**Kick-off: dexterous humanoid hand, left**

Robot labs and humanoid builders ask us for a dexterous robotic hand that uses handles, tools and cups made for people. We will sell it as a left hand on a bench stand, for display and calibration, at 400 a year.

What it must do:
- Four fingers and a thumb, with twenty joints and ten independently driven axes. The fingers must spread, and the thumb tip must meet each fingertip.
- Each digit presses with 12 N at its tip.
- Each digit carries 0.5 kg at its tip, and keeps hold when the robot's emergency stop cuts the supply.
- Open hand to fist in 1.5 s.

What it must fit:
- No more than 260 mm from the forearm's rim to the longest fingertip. Palm up to 90 mm wide, each of the four fingers up to 20 mm over everything, wrist up to 72 mm across.
- The forearm has no room for any of our equipment, and no wire may lie where an object can catch it.
- The forearm's socket has two flat cheeks 30.3 mm apart and is 21.5 mm deep. The rear cheek has two M3 clearance holes, 26 mm apart and 10 mm below the rim. The stand must offer the same socket.
- One cable brings 24 V DC and CAN. The supply gives 100 W at most.
- Hand and stand together weigh 1,050 g. The stand covers no more than 125 mm square.

It works indoors, in dry and clean rooms.

Cost: €3,500 for parts and assembly, stand included, and no more than €15,000 for tooling. Processes and suppliers are open.

# The design

**Twelve newtons at a fingertip**

Ten axes for twenty joints means that half the joints must follow others. I give each finger one bending axis and the thumb three. The three that remain spread the index, ring and little fingers, so the middle finger stays fixed sideways.

The tip force sizes everything. With a finger open, the middle of its tip pad lies about 67 mm out from the knuckle, 40 from the middle joint and 18 from the end joint. If the outer joints there turn about 1.05 and 0.8 times as fast as the knuckle, 12 N asks 12 × (67 + 42 + 14) = 1.48 N m of one drive.

A motor at each joint loses at once. A micro servo of 12 × 23 × 27 mm gives 0.25 N m, and the middle joint alone needs 12 × 40 = 0.48 N m. Cords from the palm lose too: a finger 15 mm deep leaves a cord 7 mm of arm at the knuckle, and 12 × 67 / 7 = 115 N is more than a small drive gives continuously. A cord also only pulls.

I choose rigid links and micro linear servos, which are sold complete with lead screw, position sensor and driver. The folded type measures 10.8 × 24.8 × 39 mm and gives 105 N, 150 N at its peak and 13 mm/s. Its screw locks itself, so a grip survives the emergency stop. Buying drives also serves the cost aim, since I develop no drive of my own.

**More arm than the finger has room for**

The rod runs only 6.8 mm in front of the knuckle axis. It pulls a lug on a crossed link that is hinged 5.7 mm behind that axis, so its line passes 12.5 mm from the hinge. With the finger open the link turns 1.1 times as fast as the knuckle, so this acts like a 13.8 mm arm there: 105 × 13.8 = 1.45 N m, 2% short of what is needed. The same link curls the middle joint, and a second crossed link curls the tip. Over the 82° of the knuckle the rod moves 15.2 of its 16 mm, a mean arm of 10.6 mm.

The links are 3.04 mm stainless 304, cut by laser, with eyes reamed for hardened 2.5 mm pins. The forked push link between rod and lug is phosphor bronze and bears 105 / (2.5 × 2.7) = 16 MPa on its pin. Segments and knuckle brackets are milled 7075; the tips are 6061, drilled hollow. All four fingers are alike, so one set of fixtures makes 1,600 of each segment a year. A small torsion spring at each end joint takes up the links' play in the open finger.

Each bracket is held by a 6 mm trunnion in the palm frame and a 3 mm nose pin in a bronze bar in front. These bearings lie 22.5 mm apart, so 12 N at 88 mm puts 47 N on each. The bending drive hangs on its bracket and swings with it, which keeps the rod in line at every spread. The price is that spreading the fingers brings the drives together inside the palm. The controller therefore keeps the little finger at most 12° more spread than the ring finger. It also keeps it at most 2.5° less spread, or the fingers themselves would meet.

Three slim in-line drives lie behind the frame and turn the brackets by steel levers. At 70 N on arms of 15, 10 and 14.5 mm they give 1.05, 0.70 and 1.02 N m. The middle finger's bracket is the same piece, locked by its flats in the frame.

**A thumb that reaches the little finger**

The thumb rolls 60° about the palm's normal, swings 110° and bends 30° at its root. Its two outer joints follow by links.

The roll works hardest with the thumb open and swung out by 65°: 12 N × 126 mm × sin 65° = 1.37 N m. A folded drive in the wrist has an arm of at least 13.2 mm, at one end of the roll, and gives 1.39 N m there. One crossed roller bearing, 10 × 21 × 5, carries the whole thumb: 12 N × 151 mm = 1.8 N m against its static 5.9.

The swing doesn't suit a linear drive. I want about 6 N sideways at the tip, or 0.7 N m. A crank that turns 110° keeps only 0.57 of its arm at the ends, so it would have to be 0.7 / (105 × 0.57) = 11.7 mm long and need 19 mm of stroke; the drives offer 16. A micro servo with a 17:51 steel gear pair gives 0.25 × 3 × 0.96 = 0.72 N m and fits in and under the ball. It holds only by current, but it gives way to a knock. The yoke runs on two flanged ball bearings about 10 mm apart, with some 160 N on each against a static 440.

The thumb's bending drive fills its root segment, a milled housing in two halves. It gives 105 × 18.6 mm = 1.95 N m. A torsion spring on the root axle opens the thumb against it, so that the linkage's pins bear on one side.

**Backbone, skin and wires**

Four tips at 12 N, 185 mm above the wrist deck, bend the palm back with 8.9 N m. The frame is a ribbed 7075 channel, with the spread drives between its ribs. Four M3 screws in two rows hold its foot. About the foot's rear edge the front pair takes some 440 N a screw, a fifth of what an M3 stainless screw bears.

The palm shells have 1.6 mm walls. The back one is printed nylon, fitted at its seats, since in aluminium it would weigh about 120 cm² × 0.16 cm × (2.7 − 1.1) = 31 g more. The others are milled 6061, since a grip presses on the front. Die casting would make them cheaper each, but a tool for every shell and segment would break the tooling limit, and only 400 hands a year would share it. I spend tooling only on simple press moulds for the silicone pads and the thumb's plug seat. 
The stand is one hollow PETG print, screwed to the bench. Four tips at 12 N, 228 mm above the screws of its rear cheek, bend that cheek with 48 × 0.228 = 10.9 N m. A plain cheek of 4.5 mm would see 76 MPa, and PETG bears some 50 along its layers and perhaps half of that between them. A buttress between the screws makes the cheek 14 mm thick there, which leaves 13 MPa. The sharp corner at the cheek's foot and creep under the screw heads aren't in this sum, and must be worked out and tried on a print. Cheeks and buttress, 14 cm³, are printed solid for this; the other 119 cm³ are filled to 59% on average, skin included, to save weight.

No wire enters the fingers. The thumb's lead runs as three loose wires down the hollow swing shaft, in a PTFE liner, and is gripped on both sides of each joint so that every movement has its own slack. The board, 59 mm across, sits inside the collar with a socket for each drive.

**Building it and opening it again**

The frame is doweled to the deck. The ball is built on the bench with its bearings, drives and threaded lead, and goes on next. The spread drives follow while the front is bare, then the fingers, the knuckle bar, the board and the front shell. The thumb is built round its drive and goes on as one, with a plug in the yoke's open neck. Brow, back shell, knuckle cover, palm pad, collar and stand close the job. The two pads that cross a seam sit on transfer tape and peel off for service.

**Against the brief**

- Axes: met, ten driven and twenty joints. Spread: met, 12° for the index and ring fingers and 15° for the little one.
- Thumb to each fingertip: to be tested. It should meet all four on the ends of the pads; a flat pinch isn't possible. Grips on common handles, tools and cups must be tried too.
- 12 N: missed at the ends of the fingers' travel. I estimate 11.7 N fully open, 17 half closed and 10 in the closed fist at rated thrust; peak thrust gives 1.4 times that. At both ends the controller presses harder, with 105 × 12 / 11.7 = 108 N open and 105 × 12 / 10 = 126 N in the fist, within the peak, then lets the screw hold; the drive's heat is to be tested. The thumb should just give 12 N throughout, with 1% to spare in its roll. Its own weight and friction can use that up, so there too the controller must go above rated thrust; to be tested.
- 0.5 kg, which is 4.9 N: met in the fingers, powered or not: they press with 10 N at least, and sideways 4.9 N × 88 mm = 0.43 N m meets 0.70 or more. In the thumb met with power, at about 0.6 N m of the swing's 0.72 N m, and missed without it, because the swing lets go. It needs a brake that a spring closes when the current stops, good for 4.9 N × 126 mm × 1.5 = 0.93 N m at the swing, the half more being for the thumb's own weight and the jolt of a stopping arm. The ball is full, so the brake belongs on the servo's motor; whether such a servo can be had, and clears the roll drive's mount, must still be checked.
- Fist in 1.5 s: 15.2 / 13 = 1.2 s at the drive's free speed; under load, to be tested.
- Length: met, under 232 mm of 260. Palm 81 of 90, fingers 17.1 of 20 over their screw heads, wrist 65 of 72: met.
- Drives in the hand, one cable: met. Forearm socket: met, with lugs 30 mm over both and 20 mm deep, and M3 holes 26 mm apart, 10 mm below the rim. Wires: missed. In the hand, an object narrower than the 6.6 mm slot in the thumb's neck can still reach the lead, which lies sunk there. On the stand the cable lies open. Two things must be worked out: a flexible cover for the slot that follows the thumb's bend, and a way for the cable through the socket's floor and the hollow foot, wide enough for its plug and closed at the socket's sides.
- 100 W: ten stalled drives take 10 × 1.1 A × 8 V = 88 W, so the converters must reach 88%, and more once the swing's brake draws current to stay open; to be tested.
- Mass: not shown. Without the thumb's brake I estimate 919 g for the hand and 109 g for the stand, 1,028 g together. That leaves 22 g for the brake, the slot's cover and any error; all must be weighed, and any excess milled off. This counts the stand's 133 cm³ at 0.8 g/cm³, partly filled; printed solid, it would add 133 × (1.27 − 0.8) = 63 g and miss the limit by 41 g. An aluminium plate in the stand, to weigh it down, would add (11² − 4.8²) × 0.476 × 2.7 = 126 g and miss the limit by 104 g.
- Stand: met, 110 mm square of 125, with the forearm's socket, 30.3 mm wide and 21.5 mm deep. Loose, it would tip under less than 2 N at a raised fingertip, so four holes take M4 screws into the bench, for display too. Four tips at 12 N, 264 mm above the bench, ask 48 × 0.264 = 12.7 N m. The front pair lies 96.5 mm from the foot's rear edge and takes 12.7 / (2 × 0.0965) = 66 N a screw, which an M4 bears many times over.
- Dry rooms: met, and needed, since the joints are open and unsealed.
- Cost and tooling: not costed. Before release, quotes for parts and assembly must be summed against €3,500, and for the moulds against €15,000. Bought drives, four equal fingers, laser-cut links, the printed stand and few moulds serve them.

The swing's brake, the slot's cover and the cable's way through the stand aren't in the model yet; release waits for them all and for the open tests. Next come:

1. the swing's brake
2. the 126 N test
3. the covered wires

design.py (build123d, millimetres) builds the pieces and their assembly, and ends with product, the parts list, where each made piece names the folder of its shop programs. Its other words: bodies: what moves as one, the first standing still; joins: how the copies of a body hold; joints: a tree, each at 0 in the pose drawn; flexible: thin and springy; stops: copies that meet at the end of a range; loops: pins that close a linkage; couples: gears, screws, belts and cables; springs: their two ends; order: each copy with the way it comes from, and how far; show: about six seconds of the product at work; yearly: how many are made in a year; spec: the ratings, loads, sizes and flows of such a product; drives: what moves each axis; tools: tool points with their payload; harnesses: wires and cables with their ends, holds and runs, cut to length; tolerances: datums, sizes and fits that matter, by piece. Part 1 of 3:

FILE: design.py
"""Five-finger linkage hand, left, with ten drives and twenty joints, on its display stand.

The palm faces +x and the thumb lies on the -y side. Each segment of a digit is built about its own pivot:
z along it, x to its gripping side, y along its pins. Pairs of sizes are (x, z) there, and (y, z) in the palm.
"""
import cmath
import math
from bisect import bisect
from collections import defaultdict
from functools import cache
from itertools import accumulate

from build123d import *


# Stand
STAND, STAND_CORNER = 110, 4
FOOT, FOOT_TOP, FOOT_PAD, FOOT_LIFT = 105, 13.4, 28, 2.5
FOOT_NOTCH, FOOT_NOTCHES = 10, (-35, 0, 35)  # in its front edge
FOOT_HOLLOW, HOLLOW_CORNER = 88, 20
STAND_TOP, SILL_TOP = 19, 24.5
BENCH_SCREWS = 88  # a square of four, M4
CHEEK, CHEEK_HALF, RIB_AT, RIB_OUT = 4.5, 19, 16.5, 29
BUTTRESS_HALF, BUTTRESS_OUT = 9, 29  # behind the rear cheek, between its screws

# Wrist
COLLAR, COLLAR_BORE, COLLAR_LOW, COLLAR_HIGH = 65, 62, 46, 82
COLLAR_SCREWS, COLLAR_SCREW_Z = range(0, 360, 60), 75
LUG_IN, LUG_OUT, LUG_LOW = 9.5, 15, 26  # the two lugs that a forearm or the stand takes
LUG_SCREWS, LUG_GAP = [(-13, 36), (13, 36)], 17  # M3, from behind, and the notch between them
FLOOR_TOP, DECK_LOW, DECK_TOP = 49, 71, 79
WRIST_POSTS = [(x, side * y) for x, y in ((-19, 18), (21, 16)) for side in (-1, 1)]
BOARD, BOARD_Z, BOARD_THICK = 59, 52.5, 1.6
BOARD_SCREWS = [(-26, 0), (26, 0), (0, 26), (11, -23.5)]
DECK_GROMMET = (25.7, -5)
INLET = (0, -16)  # supply and CAN plug, between the lugs: Micro-Fit 3.0, 2 x 2
SOCKETS = {"index": (-8, -24.7), "middle": (-1.2, -25.2), "ring": (-10.5, 20.5), "little": (-3.7, 20.5), "index spread": (-20.5, -7), "ring spread": (-20.5, 0),
           "little spread": (-20.5, 7), "thumb bend": (21, -5.5), "thumb roll": (3.1, 20.5), "thumb swing": (21, 5.5)}  # on the board

# Palm. A row of a sculpted body: z, back, front, half width, widest line, fullness behind and before it, half width of the flat front
PALM = [(77, -30.3, 30.3, 30.3, 0, 2, 2, 0), (86, -30.3, 30.3, 30.3, 0, 2, 2, 0), (93, -29, 27.5, 31.3, 3, 2.3, 2, 2),
        (101, -28.5, 24.5, 33.5, 3.5, 2.7, 2, 8), (112, -28.5, 22.5, 36.3, 4.5, 3, 2, 16), (132, -28.5, 21, 39.7, 8.5, 3.1, 2, 25),
        (152, -28.5, 19.5, 40.3, 11.5, 3, 2, 28), (168, -27.5, 18.5, 40, 12.5, 3, 2, 30), (180, -24, 17.6, 39.7, 12.5, 3.1, 2, 31.5),
        (190, -18.5, 17.2, 39.7, 12.5, 3.4, 2, 31.5), (202, -9, 17.2, 39.5, 12.5, 4, 2, 31.5)]
SWELLS = [(3.5, -6, 108, 15, 17), (-1.2, 2, 146, 9, 20), (1.5, 20, 112, 12, 17)]  # ball of the thumb, hollow, heel: height, y, z, half width, half length
WALL, SEAM_GAP = 1.6, 0.3
SEAM = [(6.5, 70), (6.5, 82), (4, 93), (3.5, 102), (4.5, 113), (8.5, 133), (11.5, 152), (12.5, 168), (13, 182), (13, 210)]
FRONT_SEAM_Z, CROWN_Z, CROWN_SLOPE = 160, 178.6, -0.07
FRONT_TABS, BROW_TABS = [(-1, 4.5, 131.5, 39.6), (1, 7.5, 152, 40.3), (1, 1.5, 117, 37.3)], [(-1, 7, 164, 40.1), (1, 8, 164, 40.1)]
SIDE_SCREWS = FRONT_TABS + BROW_TABS  # side, x, z, the palm's half width there
SHELL_SCREWS, SHELL_SCREW_Z = (-86, 86), 82.6  # degrees round the wrist
SHELL_MOUTH = [(28.76, 70), (28.76, 86), (28.9, 88), (29.1, 90), (29.45, 92), (29.7, 94)]  # the back shell slides on over the deck's lugs
BROW_SCREWS = [(-19.5, 171), (0, 171)]  # under the pad
COVER_SCREWS, COVER_SEAT = [(-20, 186.5), (3, 186.5)], -15.5
PAD_SUNK, PAD_PROUD = 0.6, 0.5
GRAIN_FROM, GRAIN_PITCH, GRAIN_SLANT, GRAIN_DEEP, GRAIN_COUNT = 104, 2, 30, 0.25, 42  # the fine ribs across the palm's pad
FLUTE, FLUTE_X, FLUTE_SLANT = 12, 22.8, 7

# Frame
FRAME_FRONT, FRAME_BACK, FRAME_RIBS, FRAME_TOE, BEAM_FRONT = -11.5, -13.2, -21, -9, -6
FRAME_SCREWS = [(x, side * y) for x, y in ((-12, 13.5), (-17.7, 7)) for side in (-1, 1)]  # two rows, against the grip's moment
FRAME_DOWELS = [(-17.7, -13), (-17.7, 13)]
STAY_FRONT, FRAME_STAYS = -4, [(-18, 162, 176), (-1.8, 161, 176), (18, 158, 171)]  # ribs from the plate to the knuckle beam, over the levers: y, from z, to z
STAY_TOE, STAY_TOE_Y, STAY_TOE_Z = 1.1, 16.8, 151  # the outer stays taper on down between the bending drives, to a toe of this radius
BAR_BACK, BAR = 12.9, 2.3
BROW_SEAT = BAR_BACK + BAR + 1.6
BAR_POSTS = [(-19.5, 179.5), (0, 179.5), (19.5, 174.5)]  # blades of the frame, between the fingers
BAR_PEGS = [(y, z - 4.3) for y, z in BAR_POSTS[::2]]  # they put the bar's bores in line with the trunnions' seats
TIES = {"thumb side": (-27.3, 126), "little side": (27.3, 116)}

# Fingers
PITCH, KNUCKLE_X, SPREAD_DROP = 19.5, 1.5, 16
FINGERS = {"index": (-1.5 * PITCH, 192.5), "middle": (-0.5 * PITCH, 198), "ring": (0.5 * PITCH, 192), "little": (1.5 * PITCH, 186.5)}
LEVERS = {"index": 15, "ring": -10, "little": -14.5}  # along y
LEVER_DROPS = {"index": 2, "ring": 2, "little": 3.5}  # of their pins under the pivots
HUB, HUB_REACH = 3.3, {"index": 1.7, "ring": 1.1, "little": 1.7}  # a hub's radius, and how far it is drawn out along its flats
LEVER_FRONT, LEVER, LEVER_ARM, LEVER_FORK = -11.2, 1.9, 3, 9.9  # thick at the hub, along the arm, over the fork
HALF, BACK, FRONT = 8, -8, 7
MIDDLE_JOINT, END_JOINT = (0, 31), (-2, 23)
ROD_X, PUSH_LINK, LUG = 6.8, 8.6, (10.3, 9.2)
FIRST_ANCHOR, MIDDLE_CRANK, LONG_LINK = (-5.7, 3), (6.3, 1.9), 30.3  # the middle joint turns about as far as the knuckle
SECOND_ANCHOR, TIP_CRANK, SHORT_LINK = (-4.4, 2.1), (7, 2.5), 25.5  # and the end joint half as far
TIP_WIRE, TIP_COIL, TIP_TURNS, TIP_PITCH, TIP_LEG = 0.6, 3.5, 4, 0.62, 6  # the spring on the end joint's pin
TIP_SPLAY, TIP_WOUND, LEG_SEAT = 17, 34, -2.3
LINK, SLOT = 3.04, 1.65  # a link's thickness, and half the slot that it runs in
CRANK_OUT, CRANK_ROOM, FORK_IN, ANCHOR_OUT, FORK_OUT, CHEEK_IN, TONGUE = 3, 3.3, 3.55, 4, 5.8, 5.9, 4.9  # across a joint, from its middle
BRACKET_BACK, BRACKET_FRONT, BRACKET_LOW, BRACKET_FLOOR, BRACKET_WELL, GUIDE_TOP = -7.4, 11.3, -21, -16.5, -11.6, -6
TRUNNION, TRUNNION_SEAT, TRUNNION_FLATS, FLATS_HOLE, NOSE_PIN = 6, 7.5, 3.58, 3.62, 3
AXLE, PIN, PIN_LEAD, PLAY = 3, 2.5, 0.35, 0.03  # the pins are ISO 8734, m6; links and bushes run with this play
PIN_SEAT, PIN_BUSH, EYE, LEAD_IN = PIN - 0.02, 3.5, 2.5, 0.3  # a pin is 0.012 to 0.028 tight in its seat, and is pressed in until the ram lies on the eye
FINGER_SEAT, THUMB_SEAT = 7.3, 9.5  # from the middle to the seats of an axle's head and screw
AXLE_GRIP, AXLE_NIP = (AXLE + 0.02, 1.3), 0.05  # an axle is pressed into the cheek under its head, and is so much too short that its screw clamps the other
BRACKET_EAR = (6, -1)
TIP_HOLLOW, THUMB_HOLLOW = 5.5, 8  # the tips are drilled out from their roots, for lightness
SKIN, RIB_PITCH = 1, 1.6  # thickness of the pads, pitch of their ribs
TIP = [(-4, -4.8, 10, 8, 2, 3.2, 3.2, 0), (5, -5, 10, 8, 2, 3.2, 3.2, 0), (12, -5, 8.6, 7.8, 1, 2.7, 2.7, 0), (19, -4.8, 5.8, 7, -0.5, 2.4, 2.4, 0),
       (23.5, -4.3, 2.4, 5.2, -1.5, 2.2, 2.2, 0), (25.6, -3.3, -0.2, 2.8, -1.9, 2, 2, 0), (26.2, -2.4, -1.4, 0.9, -1.9, 2, 2, 0)]

# Linear drives: micro servos with coreless motor, two planetary stages, lead screw, potentiometer and driver
DRIVE_THICK, FOLDED_WIDE, INLINE_WIDE, INLINE_LONG = 10.8, 24.8, 13.2, 55
STROKE, LONG_STROKE = 10, 16  # spread and thumb bend; fingers and thumb roll
FOLDED_LONG = {STROKE: 33, LONG_STROKE: 39}
ROD, ROD_OUT, ROD_IN, ROD_THREAD, NOSE, GUIDE = 5, 1.5, 12, 3, 6.95, 7
THRUST, PEAK_THRUST, ROD_SPEED = 105, 150, 13  # N and mm/s, of the folded ones
FACE_SCREWS, FLANK_SCREWS = [(-6.5, -1.9), (-6.5, 1.9)], (-31.6, -36.6)  # tapped by the servos' maker, to order
HEAD_SUNK = 0.35  # where a piece sweeps over a countersunk M2, whose head may stand 0.3 higher than its cone
EARS_UP, EARS = 6, 16.4  # from the case's tail; across
CLEVIS, ROD_EYE = 4.8, 4.2  # from the rod's end to the pin
CLEVIS_SLOT, STUD, STUD_RELIEF = 5.1, 2.9, 1.1  # a rod end stands off its rod, and is set by half turns

# Thumb
BALL, BALL_AT, BALL_SEAM, BALL_BORE = 19, (18, -17, 110.5), 10.5, 14.9  # radius, middle, height of the seam, inner radius
WINDOW = 22  # degrees by which the ball's window in the palm looks toward the thumb side
WINDOW_CORNERS, WINDOW_BEVEL = [(-1.2, -1, 18.3), (9.5, -7.3, 12), (7.5, 5.3, 14), (-7.8, 7.3, 12)], (2, 0.8)  # the bevel's width and depth
CAP_SEAMS, SEAM_GROOVE = 4.5, 0.8  # two fine seams run over the cap, so far from its middle; a seam's groove is so wide
NECK, YOKE_LOW, NECK_LOW, YOKE_TOP = 5.5, -5, -2, 9.3
NECK_SLOT, NECK_FLOOR, NECK_PLAY = 3.3, 3.5, 0.06
BOWL_SCREW, BOWL_SEAT = (16, 1.3), 6.7  # one on each side of the neck
CAP_SCREW, CAP_SEAT = (-10.6, 0), 12.6  # inside the palm
ROOT_PIVOT, ROOT_CRANK = (28, 7), (21.6, 13.4)  # on the yoke
THUMB_KNUCKLE, THUMB_END_JOINT, THUMB_TIP_HOLE = (0, 50), (-1.1, 30.5), (-1.1, 2.9)
THUMB_EARS, THUMB_LUG = (9.3, 13.6), (10, 11.8)  # the drive rocks on its ears in the root, and pulls a lug of the crossed link
THUMB_CRANK, SIDE_LINK, SIDE_LINK_THICK = (-4.3, -5.9), 48.9, 1.52
THUMB_ANCHOR, THUMB_TIP_CRANK, THUMB_LINK = (-5.6, 53.1), (8.4, 2), 31.8  # the crossed link that curls the tip
ROOT_SCREW, ROOT_ROOM, LINK_ROOM, DISC, THUMB_HALF = (-7.4, 4.3), 5.65, 7.3, 8, 8.4
ROOT_WIRE, ROOT_COIL, ROOT_TURNS, ROOT_PITCH, ROOT_LEG = 1, 4.8, 5, 1.02, 7.5  # the spring on the root's axle
ROOT_WOUND, ROOT_SEAT = 36, -5.2
ROOT_PAD_SUNK, ROOT_PAD_PROUD, DISC_FACE, DISC_SEAM = 0.35, 0.45, 10.9, 9.5
ROOT_LEDGES = [(-10.4, 14.95, 3), (-9.6, 14.25, 4.2)]  # the room steps round the drive's edges, to keep a wall there: back, front, y
ROOT = [(-8, -6, 12.5, 9.8, 3, 3.5, 3.5, 0), (2, -10.6, 15.9, 10.4, 2.5, 3.1, 3.2, 0), (9, -11.7, 16.7, 10.6, 2.5, 2.8, 3, 0),
        (24, -12, 16.8, 10.7, 2.5, 2.6, 2.9, 0), (42, -11.8, 16.7, 10.5, 2, 3.3, 3, 0), (53, -10.4, 14, 10, 1, 4.6, 3, 0), (63, -6.2, 10, 8.5, 1, 3.6, 3, 0)]
THUMB_TIP = [(-4, -3, 13, 8.4, 4.9, 3.4, 3.2, 0), (6, -3, 13.4, 8.4, 4.9, 3.2, 3, 0), (13, -2.9, 12, 8.1, 3.9, 2.6, 2.5, 0), (19.5, -3, 8.8, 7.1, 2.4, 2.3, 2.3, 0),
             (24, -2.6, 5.4, 5.2, 1.1, 2.1, 2.1, 0), (26.4, -1.4, 2.4, 2.7, 0.4, 2, 2, 0), (27, -0.2, 1, 0.9, 0.4, 2, 2, 0)]

# Thumb roll, about x through the ball's middle: the carrier turns in a crossed roller bearing, and a linear drive rocks its crank
ROLL_BORE, ROLL_RACE, ROLL_OUTSIDE, ROLL_WIDE = 10, 15.5, 21, 5
ROLL_BACK, ROLL_LIP, ROLL_WASHER = FRAME_FRONT - 0.6, 1.5, 0.91  # the outer ring stands out of its housing, and pilots it in the frame
ROLL_NIP = 0.15  # the housing stands so far off the frame, so that its screws load a ring that is 0.075 too narrow as well
ROLL_SCREWS = [(-11.4, 8.4), (1.5, -14), (13.8, -3)]
ROLL_X, ROLL_CRANK, ROLL_CRANK_ANGLE, ROLL_EARS = -2.6, 15.5, -30, (-2.5, 63.2)
SADDLE_SCREWS, SADDLE_SEAT, EAR_SCREWS = [(-11.3, 4.4), (-5.6, -15.5)], 66, (9, 17)  # the ear plate's screws lie so far from the ear

# Thumb swing, about z of the carrier: the yoke turns on a hollow shaft, and a servo's pinion drives the ring gear under it, 3:1, greased for life
MODULE, PINION_TEETH, RING_TEETH, GEAR_WIDE, BACKLASH = 0.5, 17, 51, 5, 0.04
PINION_ANGLE, PINION_HUB, SPLINE, SPLINE_TEETH = 170, 7, 4.9, 25
CARRIER_FLOOR, ARM_LOW, CARRIER_LOW, FLANGE, FLANGE_THICK = -12.2, -14, -15.2, 26, 2
ARM_RIB_LOW = -17.5  # a rib beside the servo ties the carrier's arm to the servo's post and the ball
FLANGE_CIRCLE, FLANGE_ANGLES = 8, (30, 90, 250, 310)  # its screws; the stop pin lies on the same radius
GEAR_CIRCLE, GEAR_SCREW_ANGLE, GEAR_DOWEL_ANGLE = 12, 63, 37
SHAFT, SHAFT_BORE, SEAT, BEARING_WIDE, BEARING_FLANGE = 6, 3.9, 12.99, 5, (15, 1.1)  # F686ZZ, pressed into the yoke
CLIP_GROOVE = (5.7, 0.8)  # DIN 471, for a 6 mm shaft
SERVO_THICK, SERVO_WIDE, SERVO_HIGH, SERVO_EARS, SERVO_HOLES = 12, 23, 26.8, (-6.5, -5), (-8.5, 19.5)  # the usual micro servo case, about its output

# The thumb's lead: its plugs lie in a tray on a ramp in the yoke's neck, and it is gripped on both sides of each joint
PLUGS, TRAY_AT, TRAY_SLANT = (8.4, 5.2, 3.3), (11, 11.3), 35
TRAY_HALF, TRAY_LOW, TRAY_TOP = 6.2, -2.5, 1.2
LINER, LINER_BORE = 4, 3
GROMMET, GROMMET_THICK, GROMMET_FLAT, LEAD_GRIP, LEAD_SLIT = SHAFT + 0.1, 3, 2.2, 1.4, 0.3

BEND_RANGE, BEND = (-2, 80), {"index": 13, "middle": 12, "ring": 15, "little": 15}
SPREAD_RANGE, SPREAD = {"index": (0, 12), "ring": (-12, 0), "little": (-15, 0)}, {"index": 0, "middle": 0, "ring": -7, "little": -13}
SPREAD_LEAD = 12
ROLL_RANGE, ROLL = (0, 60), 26
SWING_RANGE, SWING, OVERRUN = (-65, 45), -12, 2.7  # its stops lie so far beyond
RISE_RANGE, RISE = (26, 56), 39  # the thumb's root over the plane that it swings in


# ---------------------------------------------------------------- features

CUT, KEEP = Mode.SUBTRACT, Mode.INTERSECT


def outline(*corners):
    """A face inside a band drawn anticlockwise round corners (u, v) and circles (u, v, radius); a negative radius is a hollow."""
    stops = [(complex(c[0], c[1]), c[2] if len(c) > 2 else 0) for c in corners]
    runs, edges = [], []
    for (a, ra), (b, rb) in zip(stops, stops[1:] + stops[:1]):
        out = -1j * (b - a) / abs(b - a) * cmath.exp(1j * math.asin((ra - rb) / abs(b - a)))
        runs.append((a + ra * out, b + rb * out, out))
    for (centre, r), before, after in zip(stops, runs[-1:] + runs, runs):
        if r:
            turn = math.copysign(math.copysign(1, r) * cmath.phase(after[2] / before[2]) % math.tau, r)
            edges.append(Edge.make_three_point_arc(*[(p.real, p.imag) for p in (before[1], centre + r * before[2] * cmath.exp(0.5j * turn), after[0])]))
        edges.append(Edge.make_line(*[(p.real, p.imag) for p in after[:2]]))
    return Face(Wire(edges))


def oblong(u0, u1, v0, v1, r=0, r1=None):
    """A rectangle with corners of radius r; r1 if those at u1 differ."""
    r1 = r if r1 is None else r1
    return outline((u0 + r, v0 + r, r), (u1 - r1, v0 + r1, r1), (u1 - r1, v1 - r1, r1), (u0 + r, v1 - r, r))


def disc(at, d):
    return Face(Wire.make_circle(d / 2)).moved(Pos(*at))


def slab(face, axis, start, end, mode=Mode.ADD):
    """Extrudes a face along an axis. The face is drawn in (y, z) for x, (x, z) for y and (x, y) for z."""
    plane, way = {"x": (Plane.YZ.offset(start), (1, 0, 0)), "y": (Plane.XZ.offset(-start), (0, 1, 0)), "z": (Plane.XY.offset(start), (0, 0, 1))}[axis]
    return extrude(face.moved(plane.location), amount=end - start, dir=way, mode=mode)


def pair(face, axis, inner, outer, mode=Mode.ADD):
    """The same slab on both sides of the middle."""
    for side in (-1, 1):
        slab(face, axis, side * inner, side * outer, mode)


def turned(profile, at=(0, 0, 0), way=(0, 0, 1), mode=Mode.ADD):
    """Revolves corners (radius, distance along the way) about a line."""
    plane = Plane(at, z_dir=way)
    face = Face(Wire.make_polygon([plane.from_local_coords((r, 0, h)) for r, h in profile]))
    return revolve(face, Axis(at, way), mode=mode)


def drilled(at, way, d, depth):
    turned([(0, 0), (d / 2, 0), (d / 2, depth), (0, depth)], at, way, CUT)


def lead_in(at, way, d):
    """Chamfers the mouth of a bore that goes in at a point."""
    turned([(0, 0), (d / 2 + LEAD_IN, 0), (d / 2 - LEAD_IN, 2 * LEAD_IN), (0, 2 * LEAD_IN)], at, way, CUT)


def stub(at, way, d, long):
    """A round that stands out from a point, its end chamfered."""
    turned([(0, 0), (d / 2, 0), (d / 2, long - LEAD_IN), (d / 2 - LEAD_IN, long), (0, long)], at, way)


THREAD_PITCH = {1.6: 0.35, 2: 0.4, 2.5: 0.45, 3: 0.5}


def tapped(at, way, d, depth):
    """A blind thread, with the core hole that runs on under it."""
    core, end = (d - THREAD_PITCH[d]) / 2, depth + 2 * THREAD_PITCH[d]
    turned([(0, 0), (d / 2, 0), (d / 2, depth), (core, depth), (core, end), (0, end)], at, way, CUT)


SUNK_HEAD, SUNK_HOLE = {2: 3.8, 3: 6.72}, {2: 2.2, 3: 3.4}


def countersunk(at, way, d, depth):
    """A clearance hole for a countersunk screw whose head's top lies at the point."""
    head, hole = SUNK_HEAD[d] / 2, SUNK_HOLE[d] / 2
    turned([(0, -1), (head + 1, -1), (hole, head - hole), (hole, depth), (0, depth)], at, way, CUT)


def even(rows, count):
    """Rows at even steps, on curves that pass through the given ones and never overshoot them."""
    steps = [math.hypot(b[0] - a[0], max(abs(v - u) for u, v in zip(a[1:4], b[1:4]))) for a, b in zip(rows, rows[1:])]
    rates = [[(v - u) / h for u, v in zip(a, b)] for a, b, h in zip(rows, rows[1:], steps)]
    slopes = [rates[0], *([2 * p * q / (p + q) if p * q > 0 else 0 for p, q in zip(a, b)] for a, b in zip(rates, rates[1:])), rates[-1]]
    for i in range(count):
        s, k = i * sum(steps) / (count - 1), 0
        while k < len(steps) - 1 and s > steps[k]:
            s, k = s - steps[k], k + 1
        t, h = s / steps[k], steps[k]
        yield [(1 + 2 * t) * (1 - t) ** 2 * a + t * (1 - t) ** 2 * h * p + t * t * (3 - 2 * t) * b + t * t * (t - 1) * h * q
               for a, b, p, q in zip(rows[k], rows[k + 1], slopes[k], slopes[k + 1])]


def swell(swells, y, z):
    return sum(h * math.exp(-((y - at_y) / wide) ** 2 - ((z - at_z) / high) ** 4) for h, at_y, at_z, wide, high in swells)


def girth(row, swells, count):
    """Evenly spaced points round one row of a sculpted body."""
    z, back, front, half, mid, full_back, full_front, flat = row
    turns = [k * math.pi / 120 for k in range(61)]
    side = [(mid + (back - mid) * abs(math.cos(t)) ** (2 / full_back), -half * math.sin(t) ** (2 / full_back)) for t in turns]
    side += [(mid + (front - mid) * math.sin(t) ** (2 / full_front), -flat - (half - flat) * abs(math.cos(t)) ** (2 / full_front)) for t in turns[1:]]
    side += [(front, -flat * (1 - k / 20)) for k in range(1, 21)]
    fine = []
    for x, y in side + [(x, -y) for x, y in side[-2::-1]]:
        fine.append(Vector(x + swell(swells, y, z) * max(0, (x - mid) / (front - mid)), y, z))
    run = [0, *accumulate((b - a).length for a, b in zip(fine, fine[1:]))]
    spots = [run[-1] * ((k + 3) % count) / count for k in range(count)]
    return [fine[i] + (fine[i + 1] - fine[i]) * ((s - run[i]) / (run[i + 1] - run[i])) for s in spots for i in [bisect(run, s) - 1]]


def sculpted(rows, inset=0, swells=(), around=24, along=14):
    """A smooth body along z through rows; with inset, the body that lies so far under its surface."""
    grid, wires = [girth(row, swells, around) for row in even(rows, along)], []
    for j, ring in enumerate(grid):
        points = []
        for i, point in enumerate(ring):
            normal = (ring[(i + 1) % around] - ring[i - 1]).cross(grid[min(j + 1, along - 1)][i] - grid[max(j - 1, 0)][i]).normalized()
            level = Vector(normal.X, normal.Y, 0)
            points.append(point - level * (inset / level.length ** 2))
        wires.append(Wire([Edge.make_spline(points, periodic=True, parameters=list(range(around + 1)))]))
    return Solid.make_loft(wires)


def under_pad(rows):
    """A fingertip's rows, less the thickness of its pad."""
    thin = [SKIN * min(1, row[3] / 4.5) for row in rows]
    return [(z - SKIN * max(z / rows[-1][0], 0) ** 3, back + t, front - t, half - t, *rest) for (z, back, front, half, *rest), t in zip(rows, thin)]


def moved(point, by):
    return point[0] + by[0], point[1] + by[1]


def polar(radius, angle):
    return radius * math.cos(math.radians(angle)), radius * math.sin(math.radians(angle))


# ---------------------------------------------------------------- stand

def square(side):
    return [(x * side / 2, y * side / 2) for x in (-1, 1) for y in (-1, 1)]


def make_stand():
    """One print: the forearm's socket on a hollow foot, which is screwed to the bench."""
    inner, outer = LUG_OUT, LUG_OUT + CHEEK
    gap, hollow = FOOT / 2 - FOOT_PAD, FOOT_HOLLOW / 2
    with BuildPart() as stand:
        slab(oblong(-FOOT / 2, FOOT / 2, -FOOT / 2, FOOT / 2, 2), "z", 0, FOOT_TOP)
        slab(oblong(-gap, gap, -FOOT, FOOT), "z", 0, FOOT_LIFT, CUT)
        slab(oblong(-FOOT, 0, -gap, gap), "z", 0, FOOT_LIFT, CUT)
        for y in FOOT_NOTCHES:
            slab(oblong(0, FOOT, y - FOOT_NOTCH / 2, y + FOOT_NOTCH / 2), "z", 0, FOOT_LIFT, CUT)
        slab(oblong(-hollow, hollow, -hollow, hollow, HOLLOW_CORNER), "z", 0, FOOT_TOP, CUT)
        slab(oblong(-STAND / 2, STAND / 2, -STAND / 2, STAND / 2, STAND_CORNER), "z", FOOT_TOP, STAND_TOP)
        chamfer(stand.edges().group_by(Axis.Z)[-1], 0.5)
        slab(oblong(-16.5, 16.5, -23, 23), "z", STAND_TOP, SILL_TOP)
        slab(oblong(-outer, -inner, -CHEEK_HALF, CHEEK_HALF), "z", STAND_TOP, COLLAR_LOW)
        slab(oblong(-BUTTRESS_OUT, -outer, -BUTTRESS_HALF, BUTTRESS_HALF), "z", STAND_TOP, COLLAR_LOW)
        slab(oblong(inner + 0.3, outer, -CHEEK_HALF, CHEEK_HALF), "z", STAND_TOP, COLLAR_LOW)
        pair(outline((outer, STAND_TOP), (RIB_OUT, STAND_TOP), (outer, COLLAR_LOW - 1)), "y", RIB_AT, CHEEK_HALF)
        pair(outline((-RIB_OUT + 3, STAND_TOP), (-outer, STAND_TOP), (-outer, COLLAR_LOW - 1)), "y", RIB_AT, CHEEK_HALF)
        for at in LUG_SCREWS:
            slab(disc(at, 3.4), "x", -outer, -inner, CUT)
        for at in square(BENCH_SCREWS):
            slab(disc(at, 4.5), "z", 0, STAND_TOP, CUT)
    return stand.part


# ---------------------------------------------------------------- wrist

def radial(angle, radius, z):
    """A point on a round about the wrist's axis, and the way inward from it."""
    out = Vector(math.cos(math.radians(angle)), math.sin(math.radians(angle)), 0)
    return out * radius + Vector(0, 0, z), -out


def make_wrist_adapter():
    with BuildPart() as adapter:
        r = COLLAR_BORE / 2 - 0.08
        turned([(0, COLLAR_LOW), (r, COLLAR_LOW), (r, FLOOR_TOP), (0, FLOOR_TOP)])
        pair(outline((-25, COLLAR_LOW), (-14, LUG_LOW + 3, 3), (14, LUG_LOW + 3, 3), (25, COLLAR_LOW)), "x", LUG_IN, LUG_OUT)
        for at in LUG_SCREWS:
            pair(disc(at, 3), "x", LUG_IN, LUG_OUT, CUT)
        slab(oblong(-LUG_GAP / 2, LUG_GAP / 2, 0, COLLAR_LOW - 4), "x", -LUG_OUT, LUG_OUT, CUT)
        slab(oblong(-LUG_IN, LUG_IN, -19, 22.5, 4), "z", FLOOR_TOP - 1.5, FLOOR_TOP, CUT)
        slab(oblong(-7, 7, -7.5, 7.5, 2.5).moved(Pos(*INLET)), "z", COLLAR_LOW, FLOOR_TOP, CUT)
        for at in BOARD_SCREWS:
            slab(disc(at, 4.6), "z", FLOOR_TOP, BOARD_Z)
            tapped((*at, BOARD_Z), (0, 0, -1), 2, 4.2)
        for at in WRIST_POSTS:
            countersunk((*at, COLLAR_LOW + 0.1), (0, 0, 1), 3, 3)
    return adapter.part


COLLAR_PROFILE = [(COLLAR_BORE / 2 + 0.3, COLLAR_LOW), (COLLAR / 2 - 0.8, COLLAR_LOW), (COLLAR / 2, COLLAR_LOW + 0.8), (COLLAR / 2, COLLAR_HIGH - 0.5),
                  (COLLAR / 2 - 0.5, COLLAR_HIGH), (COLLAR_BORE / 2 + 0.4, COLLAR_HIGH), (COLLAR_BORE / 2, COLLAR_HIGH - 0.4), (COLLAR_BORE / 2, COLLAR_LOW + 0.3)]


def make_collar():
    with BuildPart() as collar:
        turned(COLLAR_PROFILE)
        for angle in COLLAR_SCREWS:
            countersunk(*radial(angle, COLLAR / 2 - 0.1, COLLAR_SCREW_Z), 2, 3)
    return collar.part


DECK, DECK_LUGS, SHELL_SEAT = COLLAR_BORE - 0.1, 6.6, PALM[0][3] - WALL - 0.05


def make_wrist_deck():
    with BuildPart() as deck:
        slab(disc((0, 0), 2 * SHELL_SEAT), "z", DECK_TOP, DECK_TOP + DECK_LUGS)
        slab(disc((0, 0), 2 * SHELL_SEAT - 7), "z", DECK_TOP, DECK_TOP + DECK_LUGS, CUT)
        for u0, u1 in ((-40, -2), (6, 40)):  # two lugs are left, for the back shell
            slab(oblong(u0, u1, -40, 40), "z", DECK_TOP, DECK_TOP + DECK_LUGS, CUT)
        slab(disc((0, 0), DECK), "z", DECK_LOW, DECK_TOP)
        slab(outline((-6, -6.1, 2.5), (0.4, -11.1, -2.5), (5.4, -19.7, 2.5), (13.9, -19.7, 2.5), (18.9, -14.5, -2.5), (21, -8.5, 2.5), (21, 8.5, 2.5), (9, 20.5, 3), (-6, 22, 2.5)),
             "z", DECK_LOW, DECK_TOP, CUT)  # the way of the thumb's two servos, and of the leads
        slab(disc(DECK_GROMMET, SHAFT), "z", DECK_LOW, DECK_TOP, CUT)
        slab(oblong(-26.2, -21.3, -10, 10, 2.4), "z", DECK_LOW, DECK_TOP, CUT)
        slab(outline((-9.5, -23.3, 2.5), (-5, -24.3, 2.5)), "z", DECK_LOW, DECK_TOP, CUT)
        for at in WRIST_POSTS + SADDLE_SCREWS:
            slab(disc(at, 3), "z", DECK_LOW, DECK_TOP, CUT)
        for at in FRAME_DOWELS:
            slab(disc(at, PIN_SEAT), "z", DECK_LOW, DECK_TOP, CUT)
            lead_in((*at, DECK_TOP), (0, 0, -1), PIN_SEAT)
        for at in FRAME_SCREWS:
            slab(disc(at, 3.2), "z", DECK_LOW, DECK_TOP, CUT)
            slab(disc(at, 6), "z", DECK_LOW, DECK_TOP - 4.5, CUT)
        for angle in COLLAR_SCREWS:
            tapped(*radial(angle, DECK / 2, COLLAR_SCREW_Z), 2, 4.2)
        for angle in SHELL_SCREWS:
            drilled(*radial(angle, DECK / 2, SHELL_SCREW_Z), 2, 7)
    return deck.part


def make_main_board():
    with BuildPart() as board:
        with BuildSketch():
            Circle(BOARD / 2)
            with Locations(*WRIST_POSTS):
                Circle(4.5, mode=CUT)
            with Locations(*BOARD_SCREWS):
                Circle(1.1, mode=CUT)
        extrude(amount=BOARD_THICK)
    return board.part


# ---------------------------------------------------------------- frame

PIVOTS = {name: (y, z - SPREAD_DROP) for name, (y, z) in FINGERS.items()}
SPREAD_DRIVES = {name: (PIVOTS[name][0] + arm, PIVOTS[name][1] - LEVER_DROPS[name] - ROD_EYE - ROD_OUT - 0.5) for name, arm in LEVERS.items()}
ROLL_HOLES = [moved(at, BALL_AT[1:]) for at in ROLL_SCREWS]
SPREAD_X = FRAME_BACK - DRIVE_THICK / 2


def make_palm_frame():
    """A channel: the spread drives lie between its two ribs, which bear the grip's moment down to the foot."""
    index, middle, ring, little = PIVOTS.values()
    beam_back, beam_face = LEVER_FRONT + 0.1, BEAM_FRONT - 0.3  # the bushes stand proud, as thrust faces
    edge = [(17.5, DECK_TOP), (17.5, 89), (22.3, 99.5), (25, 108.5), (25, 160), (24.5, 172)]
    with BuildPart() as frame:
        slab(outline(*edge, middle, (-24.5, 178), *[(-y, z) for y, z in edge[::-1]]), "x", FRAME_RIBS, FRAME_FRONT)
        slab(oblong(-17.5, 17.5, DECK_TOP, 87.5), "x", FRAME_FRONT, FRAME_TOE)
        slab(oblong(-40, 40, 166, 200), "x", FRAME_RIBS, COVER_SEAT, CUT)
        slab(outline((*BALL_AT[1:], 12.6), (*ROLL_HOLES[0], 3.3)), "x", FRAME_BACK - 1.8, FRAME_FRONT)
        slab(outline((-18.8, 114.2, 2.5), (*BALL_AT[1:], 2.6), (-10, 105.4, -2.5), (-5, 92, 2.5), (8, 92, 2.5), (15, 101.7, -2.5), (19.2, 106.7, 2.5), (19.2, 171, 2.5), (-18.8, 171, 2.5)),
             "x", FRAME_RIBS, FRAME_BACK, CUT)  # bed of the three spread drives
        slab(oblong(-12, 12, 139.5, 154, 5), "x", FRAME_BACK, FRAME_FRONT, CUT)
        slab(outline((*index, 4.8), (-19.5, 175), (-16.3, 174), (-13.7, 175.6, -2.5), (*middle, 4.8), (-6.1, 175.6, -2.5), (-3.5, 174), (-0.1, 170), (2.5, 170.95, -2.5), (*ring, 4.8), (13.7, 169.5, -2.5), (16.3, 168.5), (20, 169.5), (*little, 4.8),
                     (*COVER_SCREWS[1], 2.6), (*COVER_SCREWS[0], 2.6)), "x", COVER_SEAT, beam_face)
        pair(oblong(FRAME_RIBS, beam_back, 160, 200), "y", 26, 40, CUT)
        for y, low, high in FRAME_STAYS:
            slab(outline((y, low, 1.8), (y, high, 1.8)), "x", FRAME_FRONT, STAY_FRONT)
        for y, low, _ in FRAME_STAYS[::2]:
            slab(outline((math.copysign(STAY_TOE_Y, y), STAY_TOE_Z, STAY_TOE), (y, low, 1.8)), "x", FRAME_FRONT, STAY_FRONT)
        for at in COVER_SCREWS:
            tapped((COVER_SEAT, *at), (1, 0, 0), 2, 4.5)
        for at in BAR_POSTS:
            slab(outline((*at, 2.1), (at[0], at[1] - 5, 1.8)), "x", beam_back, BAR_BACK)
            tapped((BAR_BACK, *at), (-1, 0, 0), 2, 3.8)
        for at in BAR_PEGS:
            stub((BAR_BACK, *at), (1, 0, 0), PIN - 0.02, BAR - 0.5)
        for name, at in PIVOTS.items():
            slab(disc(at, TRUNNION_SEAT + 2), "x", beam_back, beam_face)
            slab(disc(at, TRUNNION_SEAT), "x", LEVER_FRONT, BEAM_FRONT, CUT)
            lead_in((beam_face, *at), (-1, 0, 0), TRUNNION_SEAT)
            if name in LEVERS:
                arm, way = LEVERS[name], 1 if LEVERS[name] > 0 else -1
                (y, z), hub = moved(at, (arm, -LEVER_DROPS[name])), (*at, HUB + HUB_REACH[name] + 0.7)
                slab(outline(*[hub, (y, z, 3.4), (y, z + abs(arm) / 4, 3.4)][::way]), "x", FRAME_RIBS, FRAME_BACK, CUT)
                slab(outline(*[hub, (y - way * 4.2, z - 1.3, 2), (y - way * 5, at[1] + 2.3, 2)][::way]), "x", FRAME_RIBS, beam_back, CUT)
                slab(oblong(y - 3.4, y + 3.4, 160, z), "x", FRAME_RIBS, FRAME_BACK, CUT)
            else:  # the middle finger is locked by the flats of its trunnion
                slab(disc(at, 7), "x", FRAME_RIBS, LEVER_FRONT - LEVER, CUT)
                slab(flats_hole().moved(Pos(*at)), "x", FRAME_RIBS, beam_back, CUT)
        for d, floor in ((ROLL_OUTSIDE, ROLL_BACK), (ROLL_RACE + 1.5, ROLL_BACK - ROLL_WASHER - 0.4)):  # the roll bearing's outer ring alone bears here
            slab(disc(BALL_AT[1:], d), "x", floor, FRAME_FRONT, CUT)
        for at in ROLL_HOLES:
            slab(disc(at, 2.7), "x", FRAME_BACK, FRAME_FRONT, CUT)
            slab(disc(at, 4.7), "x", FRAME_RIBS, FRAME_BACK, CUT)
        for y, z in SPREAD_DRIVES.values():
            for drop in FLANK_SCREWS:
                countersunk((FRAME_FRONT - HEAD_SUNK, y, z + drop), (-1, 0, 0), 2, 2)
        for at in FRAME_SCREWS:
            tapped((*at, DECK_TOP), (0, 0, 1), 3, 6.4)
        for at in FRAME_DOWELS:
            drilled((*at, DECK_TOP), (0, 0, 1), PIN + 0.02, 4.5)
        for y, z in TIES.values():  # an eye on each edge, for a cable tie
            slab(oblong(y - 3.3, y + 3.3, z - 4.4, z + 4.4, 2), "x", FRAME_BACK, FRAME_FRONT)
            slab(oblong(y - 1.3, y + 1.3, z - 2.2, z + 2.2, 1.25), "x", FRAME_RIBS, FRAME_FRONT, CUT)
    return frame.part


def flats_hole():
    return oblong(-FLATS_HOLE / 2, FLATS_HOLE / 2, -TRUNNION / 2 - 0.1, TRUNNION / 2 + 0.1, 0.8)


def make_knuckle_bar():
    index, middle, ring, little = PIVOTS.values()
    with BuildPart() as bar:
        chain = [index, BAR_POSTS[0], middle, BAR_POSTS[1], ring, BAR_POSTS[2], little]
        for a, b in zip(chain, chain[1:]):
            slab(outline((*a, 2.7), (*b, 2.7)), "x", BAR_BACK, BAR_BACK + BAR)
        for post, at in zip(BAR_POSTS, [*BROW_SCREWS, BAR_PEGS[1]]):
            slab(outline((*post, 2.4), (*at, 2.4)), "x", BAR_BACK, BAR_BACK + BAR)
        for spots, d in ((BROW_SCREWS, 2), (BAR_PEGS, PIN), (PIVOTS.values(), NOSE_PIN + PLAY)):
            for at in spots:
                slab(disc(at, d), "x", BAR_BACK, BAR_BACK + BAR, CUT)
        for at in BAR_POSTS:
            countersunk((BAR_BACK + BAR, *at), (-1, 0, 0), 2, BAR)
    return bar.part


def spread_lever(finger):
    """Its fork takes the pin on both sides of the drive's eye, so that the rod is only pushed and pulled. The steel hub bears 340 MPa rated, 490 stalled."""
    arm, drop, reach, eye = LEVERS[finger], LEVER_DROPS[finger], HUB_REACH[finger], SPREAD_X - LEVER_FRONT
    way = 1 if arm > 0 else -1
    slot = [(arm + way * end, -drop) for end in (-0.7, 0.2)]
    with BuildPart() as lever:
        slab(outline(*[(0, reach, HUB), (0, -reach, HUB), (*slot[1], 2.4)][::way]), "x", -LEVER_ARM, 0)
        slab(outline(*[(arm - way * 4.8, 0.9 - drop, 1), (arm - way * 4.8, -0.9 - drop, 1), (*slot[1], 2.4)][::way]), "x", -LEVER_FORK, 0)
        for back, front in ((eye - SLOT, eye + SLOT), (FRAME_BACK - LEVER_FRONT - 0.3, 0)):  # for the eye, and for the frame's plate
            slab(oblong(*sorted((arm - way * 3.9, arm + way * 5)), -9, 9), "x", back, front, CUT)
        slab(oblong(*sorted((-way * 5, way * 2.7)), -9, 9), "x", -LEVER_ARM, -LEVER, CUT)
        slab(flats_hole(), "x", -LEVER, 0, CUT)
        slab(outline(*[(*at, PIN / 2 + 0.02) for at in slot]), "x", -LEVER_FORK, 0, CUT)
    return lever.part


def make_index_lever():
    return spread_lever("index")


def make_ring_lever():
    return spread_lever("ring")


def make_little_lever():
    return spread_lever("little")


# ---------------------------------------------------------------- palm shells

@cache
def palm(inset=0):
    return sculpted(PALM, inset, SWELLS, around=64, along=22)


@cache
def on_side(side, x, z, inset=0):
    """Where a line along y meets the palm's side."""
    hits = palm(inset).find_intersection_points(Axis((x, 0, z), (0, side, 0)))
    return max((point for point, _ in hits), key=lambda point: point.Y * side)


def beside_seam(way):
    """All that lies before (1) or behind (-1) the seam between the shells, seen along y."""
    line = [(x + way * SEAM_GAP / 2, z) for x, z in SEAM]
    corners = [line[-1], (way * 60, line[-1][1]), (way * 60, line[0][1]), line[0]]
    return Face(Wire([Edge.make_spline([Vector(p) for p in line]), *[Edge.make_line(a, b) for a, b in zip(corners, corners[1:])]]))


def crown(y, lift=0):
    return y, CROWN_Z + CROWN_SLOPE * y + lift


def palm_pad_outline():
    return outline((-19, 146, 12), (-8, 120.5, -14), (17, 110, 10), (20, 124, 10), (21, 162, 9), (-9.5, 172, 8), (-22.5, 164, 8))


def make_back_shell():
    with BuildPart() as shell:
        add(palm())
        slab(outline((-60, DECK_TOP + 0.2), (60, DECK_TOP + 0.2), crown(60), crown(-60)), "x", -60, 60, KEEP)
        add(palm(WALL), mode=CUT)
        slab(beside_seam(-1), "y", -60, 60, KEEP)
        slab(outline(*SHELL_MOUTH, *[(-y, z) for y, z in SHELL_MOUTH[::-1]]), "x", 1, 10, CUT)
        for side, x, z, half in SIDE_SCREWS:
            countersunk((x, side * (half - 0.2), z), (0, -side, 0), 2, 3)
        for angle in SHELL_SCREWS:
            countersunk(*radial(angle, PALM[0][3] - 0.1, SHELL_SCREW_Z), 2, 3)
    return shell.part


def tab(side, x, z, start, end):
    """The blank of a side screw's tab, between two planes that slant as the back shell's wall does there and lie so far outside it."""
    def wall(dx, dz):
        return abs(on_side(side, x + dx, z + dz, WALL).Y)

    slope = (wall(0, 3) - wall(0, -3)) / 6
    face = min(wall(dx, dz) - slope * dz for dx, wide in ((-2, 2), (3, 3.7)) for dz in (-wide, wide)) - 0.04
    with BuildPart(mode=Mode.PRIVATE) as blank:
        slab(outline((x, z, 2.6), (x + 20, z - 9), (x + 20, z + 9)), "y", 0, side * 60)
        slab(outline(*[(side * (face + out + slope * dz), z + dz) for out, dz in ((start, -12), (end, -12), (end, 12), (start, 12))][::side]), "x", -10, 40, KEEP)
    return blank.part


def front_piece(zone, screws):
    """The part of the palm's front that lies in a zone, with the pad's recess and a tab for each side screw."""
    with BuildPart() as shell:
        with BuildPart(mode=Mode.PRIVATE) as recess:
            slab(palm_pad_outline(), "x", 10, 40)
            add(palm(PAD_SUNK), mode=CUT)
        add(palm())
        slab(zone, "x", -60, 60, KEEP)
        add(palm(WALL), mode=CUT)
        add(recess.part, mode=CUT)
        with BuildPart(mode=Mode.PRIVATE) as front:
            slab(beside_seam(1), "y", -60, 60)
            add([tab(side, x, z, -20, 0) for side, x, z, _ in screws])
        for side, x, z, _ in screws:
            with BuildPart(mode=Mode.PRIVATE) as boss:
                add(tab(side, x, z, -2.6, 10))
                slab(zone, "x", -60, 60, KEEP)
                add(palm(WALL / 2), mode=KEEP)
            add(boss.part)
        add(front.part, mode=KEEP)
        for side, x, z, _ in screws:
            slab(disc((x, z), 2), "y", side * 28, side * 45, CUT)
    return shell.part


WINDOW_PLANE = Plane(BALL_AT, x_dir=(math.sin(math.radians(WINDOW)), math.cos(math.radians(WINDOW)), 0), z_dir=-radial(-WINDOW, 1, 0)[1])


@cache
def closed_front():
    return front_piece(oblong(-60, 60, DECK_TOP + 0.2, FRONT_SEAM_Z - SEAM_GAP / 2), FRONT_TABS)


def window_bevel(window, count=32):
    """A ring of three-cornered section, which follows the window's edge over the palm and takes it off."""
    (wide, deep), way, rim, sections = WINDOW_BEVEL, WINDOW_PLANE.z_dir, window.outer_wire(), []
    for k in range(count):
        edge, normal = max(palm().find_intersection_points(Axis(rim @ (k / count), way)), key=lambda hit: hit[0].dot(way))
        across = (rim % (k / count)).cross(way)
        high = edge + wide * (across - way * (across.dot(normal) / way.dot(normal))).normalized()
        low = edge - way * (deep / abs(way.dot(normal)))
        beyond = 0.4 * (high - low)
        sections.append((low - beyond, high + beyond, edge + 2 * way - across))
    rails = [Edge.make_spline(list(points), periodic=True, parameters=list(range(count + 1))) for points in zip(*sections)]
    return Solid(Shell([Face.make_surface_from_curves(a, b) for a, b in zip(rails, rails[1:] + rails[:1])]))


def make_front_shell():
    window = WINDOW_PLANE.offset(-9) * outline(*WINDOW_CORNERS)
    with BuildPart() as shell:
        add(closed_front())
        extrude(window, amount=30, mode=CUT)
        add(window_bevel(window), mode=CUT)
    return shell.part


def make_palm_brow(low=FRONT_SEAM_Z + SEAM_GAP / 2):
    """The top of the palm's front, scalloped: a crest before each finger."""
    crest = {name: (y, z - 15, 6.3) for name, (y, z) in FINGERS.items()}
    dips = [(PITCH + 1, 179, -3), (1, 184.5, -3), (-PITCH - 1.5, 184.5, -3)]
    zone = outline((-45, low), (45, low), crown(45, -1), crest["little"], dips[0], crest["ring"], dips[1], crest["middle"], dips[2], crest["index"], crown(-45, -2))
    with BuildPart() as brow:
        add(front_piece(zone, BROW_TABS))
        for y, z, r in dips:  # a flute runs out of each dip
            way = Vector(math.sin(math.radians(FLUTE_SLANT)), 0, -math.cos(math.radians(FLUTE_SLANT)))
            drilled(Vector(FLUTE_X, y, z + r) - 5 * way, way, FLUTE, 15)
        for at in BROW_SCREWS:
            slab(disc(at, 5), "x", BAR_BACK + BAR, BROW_SEAT + 0.3)
            countersunk((BROW_SEAT, *at), (-1, 0, 0), 2, 3)
    return brow.part

def make_knuckle_cover():
    index, middle, ring, little = FINGERS.values()
    zone = outline(crown(-45, 0.6), crown(45, 0.6), (45, little[1] - 1), (middle[0], middle[1] - 40, 39), (-45, index[1] + 1.5))
    with BuildPart() as cover:
        add(palm())
        slab(zone, "x", -60, SEAM[-1][0] - SEAM_GAP, KEEP)
        add(palm(WALL), mode=CUT)
        for (y, z), side in ((index, -1), (little, 1)):  # the outer fingers spread through its cheeks
            slab(outline((KNUCKLE_X + 0.5, z - 1.5, 6.5), (20, z - 8), (20, z + 20), (-7.7, z + 20), (-6.2, z - 1.9, 1.5)), "y", side * 27, side * 45, CUT)
        slab(oblong(-4.2, 20, 26, 38, 5), "z", 170, little[1] - 2, CUT)  # room for the little finger's bracket
        for x in (-6, 9.5):  # two notches in its edge
            slab(oblong(x - 0.9, x + 0.9, 170, crown(-39, 1.8)[1]), "y", -30, -45, CUT)
        for at in COVER_SCREWS:
            with BuildPart(mode=Mode.PRIVATE) as boss:
                turned([(0, 0), (2.6, 0), (9.6, 10), (0, 10)], (COVER_SEAT, *at), (-1, 0, 0))
                slab(zone, "x", -60, 0, KEEP)
                add(palm(WALL / 2), mode=KEEP)
            add(boss.part)
            slab(disc(at, 5.2), "x", COVER_SEAT, 0, CUT)
            slab(disc(at, 2.2), "x", -30, COVER_SEAT, CUT)
            slab(disc(at, 4.3), "x", -30, COVER_SEAT - 1.2, CUT)
    return cover.part


def grained_palm():
    """A slab whose front follows the palm's, and is rippled by fine slanting ribs: a section lies on each crest and in each trough."""
    rows, sections = [row for row in even(PALM, 400) if row[0] > 100], []
    for k in range(2 * GRAIN_COUNT):
        points = []
        for y in range(-32, 33, 4):
            z = GRAIN_FROM + k * GRAIN_PITCH / 2 - y * math.tan(math.radians(GRAIN_SLANT))
            _, _, front, half, mid, _, full, level = min(rows, key=lambda row: abs(row[0] - z))
            share = (1 - (max(abs(y) - level, 0) / (half - level)) ** full) ** (1 / full)
            points.append(Vector(mid + share * (front - mid + swell(SWELLS, y, z)) + PAD_PROUD + GRAIN_DEEP * (0.5 - k % 2), y, z))
        corners = [points[-1], *[Vector(0, end.Y, end.Z) for end in (points[-1], points[0])], points[0]]
        sections.append(Wire([Edge.make_spline(points, parameters=list(range(len(points)))), *[Edge.make_line(a, b) for a, b in zip(corners, corners[1:])]]))
    return Solid.make_loft(sections)


def pad_bodies(name):
    """A pad is what its zone holds between two bodies: the zone, the outer body, the inner one."""
    if name == "palm":
        return slab(palm_pad_outline(), "x", 10, 40, Mode.PRIVATE), grained_palm(), palm(PAD_SUNK)
    profile, body = {
        "first": (outline((1.8, 14.3, 1.3), (20, 13), (20, 23.8), (6, 23.8), (1.8, 24.3, 1.3)), first_body),
        "middle": (outline((2.3, 7.5, 1.3), (6, 7.6), (20, 7.6), (20, 16.6), (4, 16.6), (1, 18.1)), middle_body),
        "tip": (outline((8, 5.2), (20, 5.2), (20, 32), (-3.5, 32), (5.6, 11.8, 2.5)), lambda inset: sculpted(under_pad(TIP) if inset else TIP)),
        "thumb root": (outline((7.5, 9.5, 6), (30, 3.5), (30, 41), (8.5, 32, 9)), lambda inset: sculpted(ROOT, ROOT_PAD_SUNK if inset else -ROOT_PAD_PROUD)),
        "thumb middle": (oblong(4.2, 24, 11.2, 22.8, 1.3, 0), thumb_middle_body),
        "thumb tip": (outline((10.4, 6), (24, 6), (24, 33), (-1.2, 33), (6.2, 11.8, 2.5)), lambda inset: sculpted(under_pad(THUMB_TIP) if inset else THUMB_TIP)),
    }[name]
    return slab(profile, "y", -16, 16, Mode.PRIVATE), body(0), body(SKIN)


def pad_ribs(name):
    """The fine grooves across a ribbed pad."""
    if name not in ("first", "middle", "thumb middle"):
        return []
    body, first, count = {"first": (first_body, 13.9, 6), "middle": (middle_body, 8.6, 5), "thumb middle": (thumb_middle_body, 11.9, 7)}[name]
    return [Solid.make_box(30, 24, 0.6, Plane((-10, -12, first + k * RIB_PITCH))).cut(body(0.25)) for k in range(count)]


def pad(name):
    zone, outer, inner = pad_bodies(name)
    with BuildPart() as rubber:
        add(outer)
        add(zone, mode=KEEP)
        add([inner, *pad_ribs(name)], mode=CUT)
        if name == "first":
            crank_way()
    return rubber.part


def pad_recess(name):
    zone, _, inner = pad_bodies(name)
    add(zone.cut(inner), mode=CUT)


def make_palm_pad():
    return pad("palm")


def make_first_pad():
    return pad("first")


def make_middle_pad():
    return pad("middle")


def make_tip_pad():
    return pad("tip")


def make_thumb_root_pad():
    return pad("thumb root")


def make_thumb_middle_pad():
    return pad("thumb middle")


def make_thumb_tip_pad():
    return pad("thumb tip")


# ---------------------------------------------------------------- fingers

def first_body(inset=0):
    return slab(oblong(BACK + inset, FRONT - inset, inset - HALF, HALF - inset, 5 - inset, 4 - inset), "z", -6, 38, Mode.PRIVATE)


def tapered(z0, back0, z1, back1, front, half, inset):
    """A bar of rounded section whose back falls toward its end."""
    return Solid.make_loft([oblong(back + inset, front - inset, inset - half, half - inset, 5 - inset, 4 - inset).outer_wire().moved(Pos(0, 0, z))
                            for z, back in ((z0, back0), (z1, back1))], ruled=True)


def middle_body(inset=0):
    return tapered(-5, -8.8, 27, -6.6, FRONT, HALF, inset)


def cross_bore(at, d, mouth=None):
    """A bore along y; with a lead-in on each side, if its mouths lie on flat faces so far from the middle."""
    slab(disc(at, d), "y", -12, 12, CUT)
    for side in (-1, 1) if mouth else ():
        lead_in((at[0], side * mouth, at[1]), (0, -side, 0), d)


def axle_hole(at, seat):
    pair(disc(at, 5), "y", seat, 14, CUT)
    cross_bore(at, AXLE, seat)


def crank_way():
    """The notch at the top of the first segment and its pad, into which the middle segment's crank folds."""
    slab(oblong(-1.8, 10, 21.6, 30), "y", -CRANK_ROOM, CRANK_ROOM, CUT)


TRUNNION_END = LEVER_FRONT - LEVER + 0.1 - KNUCKLE_X


def make_knuckle_bracket():
    with BuildPart() as bracket:
        slab(outline((BRACKET_BACK, BRACKET_LOW), (BRACKET_FRONT, BRACKET_LOW), (BRACKET_FRONT, GUIDE_TOP), (8.2, GUIDE_TOP), (6, -1, 2.2), (0, 0, 3.4), (-1, 3.6),
                     (*FIRST_ANCHOR, EYE), (BRACKET_BACK, -3)), "y", -FORK_OUT, FORK_OUT)
        slab(oblong(-2.4, 20, -FORK_IN, FORK_IN, 2.4), "z", GUIDE_TOP, 10, CUT)
        slab(oblong(-2.4, 9.5, -FORK_IN, FORK_IN, 2.4, 1.7), "z", BRACKET_WELL, GUIDE_TOP, CUT)
        slab(oblong(-10, 0, -2.5, 10), "y", -SLOT, SLOT, CUT)
        pair(outline((-10, -11), (-1.5, -11), (-1.5, -4.6), (-3.2, -1.6), (-3.2, 10), (-10, 10)), "y", ANCHOR_OUT, 8, CUT)
        pair(oblong(-10, -5, -11, 0.2), "y", CRANK_ROOM, 8, CUT)  # room to spread under the knuckle cover
        cross_bore((0, 0), 4, FORK_OUT)
        cross_bore(BRACKET_EAR, PIN_SEAT, FORK_OUT)
        cross_bore(FIRST_ANCHOR, PIN_SEAT, ANCHOR_OUT)
        slab(disc((ROD_X, 0), GUIDE), "z", BRACKET_LOW, GUIDE_TOP, CUT)  # pilots the drive and guides its clevis; the clevis pin spans 6.65 at most
        lead_in((ROD_X, 0, BRACKET_LOW), (0, 0, 1), GUIDE)
        for x, y in FACE_SCREWS:
            slab(disc((ROD_X + x, y), 1.7), "z", BRACKET_LOW, BRACKET_WELL, CUT)
            slab(disc((ROD_X + x, y), 3.2), "z", BRACKET_FLOOR, BRACKET_WELL, CUT)
        stub((BRACKET_BACK, 0, -SPREAD_DROP), (-1, 0, 0), TRUNNION - PLAY, BRACKET_BACK - TRUNNION_END)
        pair(oblong(TRUNNION_END, LEVER_FRONT - KNUCKLE_X, -20, -10), "y", TRUNNION_FLATS / 2, 4, CUT)
        tapped((TRUNNION_END, 0, -SPREAD_DROP), (1, 0, 0), 2, 4.5)
        stub((BRACKET_FRONT, 0, -SPREAD_DROP), (1, 0, 0), NOSE_PIN - PLAY, BAR_BACK + BAR - KNUCKLE_X - BRACKET_FRONT)
    return bracket.part


def make_first_segment():
    anchor = moved(SECOND_ANCHOR, MIDDLE_JOINT)
    with BuildPart() as segment:
        add(first_body())
        slab(outline((0, 0, 4.2), (4.3, 8.7), (9, 8.7), (9, 23.8), (6, 23.8), (1.6, 25.8), (*MIDDLE_JOINT, 3.3), (*anchor, EYE), (-9, 30), (-9, 6), (-3.8, 3.1)), "y", -9, 9, KEEP)
        slab(outline((-10, -6), (10, -6), (10, 8.7), (-1, 8.7), (-1, 6.4), (-10, 6.4)), "y", -CHEEK_IN, CHEEK_IN, CUT)
        slab(oblong(3.4, 10, 0, 11.8), "y", -CRANK_ROOM, CRANK_ROOM, CUT)  # the window in which the push link shows
        pair(outline((-10, 31.6), (-4.4, 30.4), (*MIDDLE_JOINT, 4), (10, 27), (10, 40), (-10, 40)), "y", FORK_OUT, 9, CUT)
        slab(oblong(-1.8, 10, 23.8, 40), "y", -FORK_IN, FORK_IN, CUT)
        crank_way()
        slab(outline((-6.6, 0), (10, 0), (10, 10.7), (3.7, 13.5), (3.7, 14.4), (10, 14.4), (10, 40), (-10, 40), (-10, 29.5), (-3.6, 29.5), (-3.6, 19.5), (-6.6, 19.5)), "y", -SLOT, SLOT, CUT)
        pad_recess("first")
        axle_hole((0, 0), FINGER_SEAT)
        cross_bore(MIDDLE_JOINT, 4, FORK_OUT)
        cross_bore(anchor, PIN_SEAT, FORK_OUT)
    return segment.part
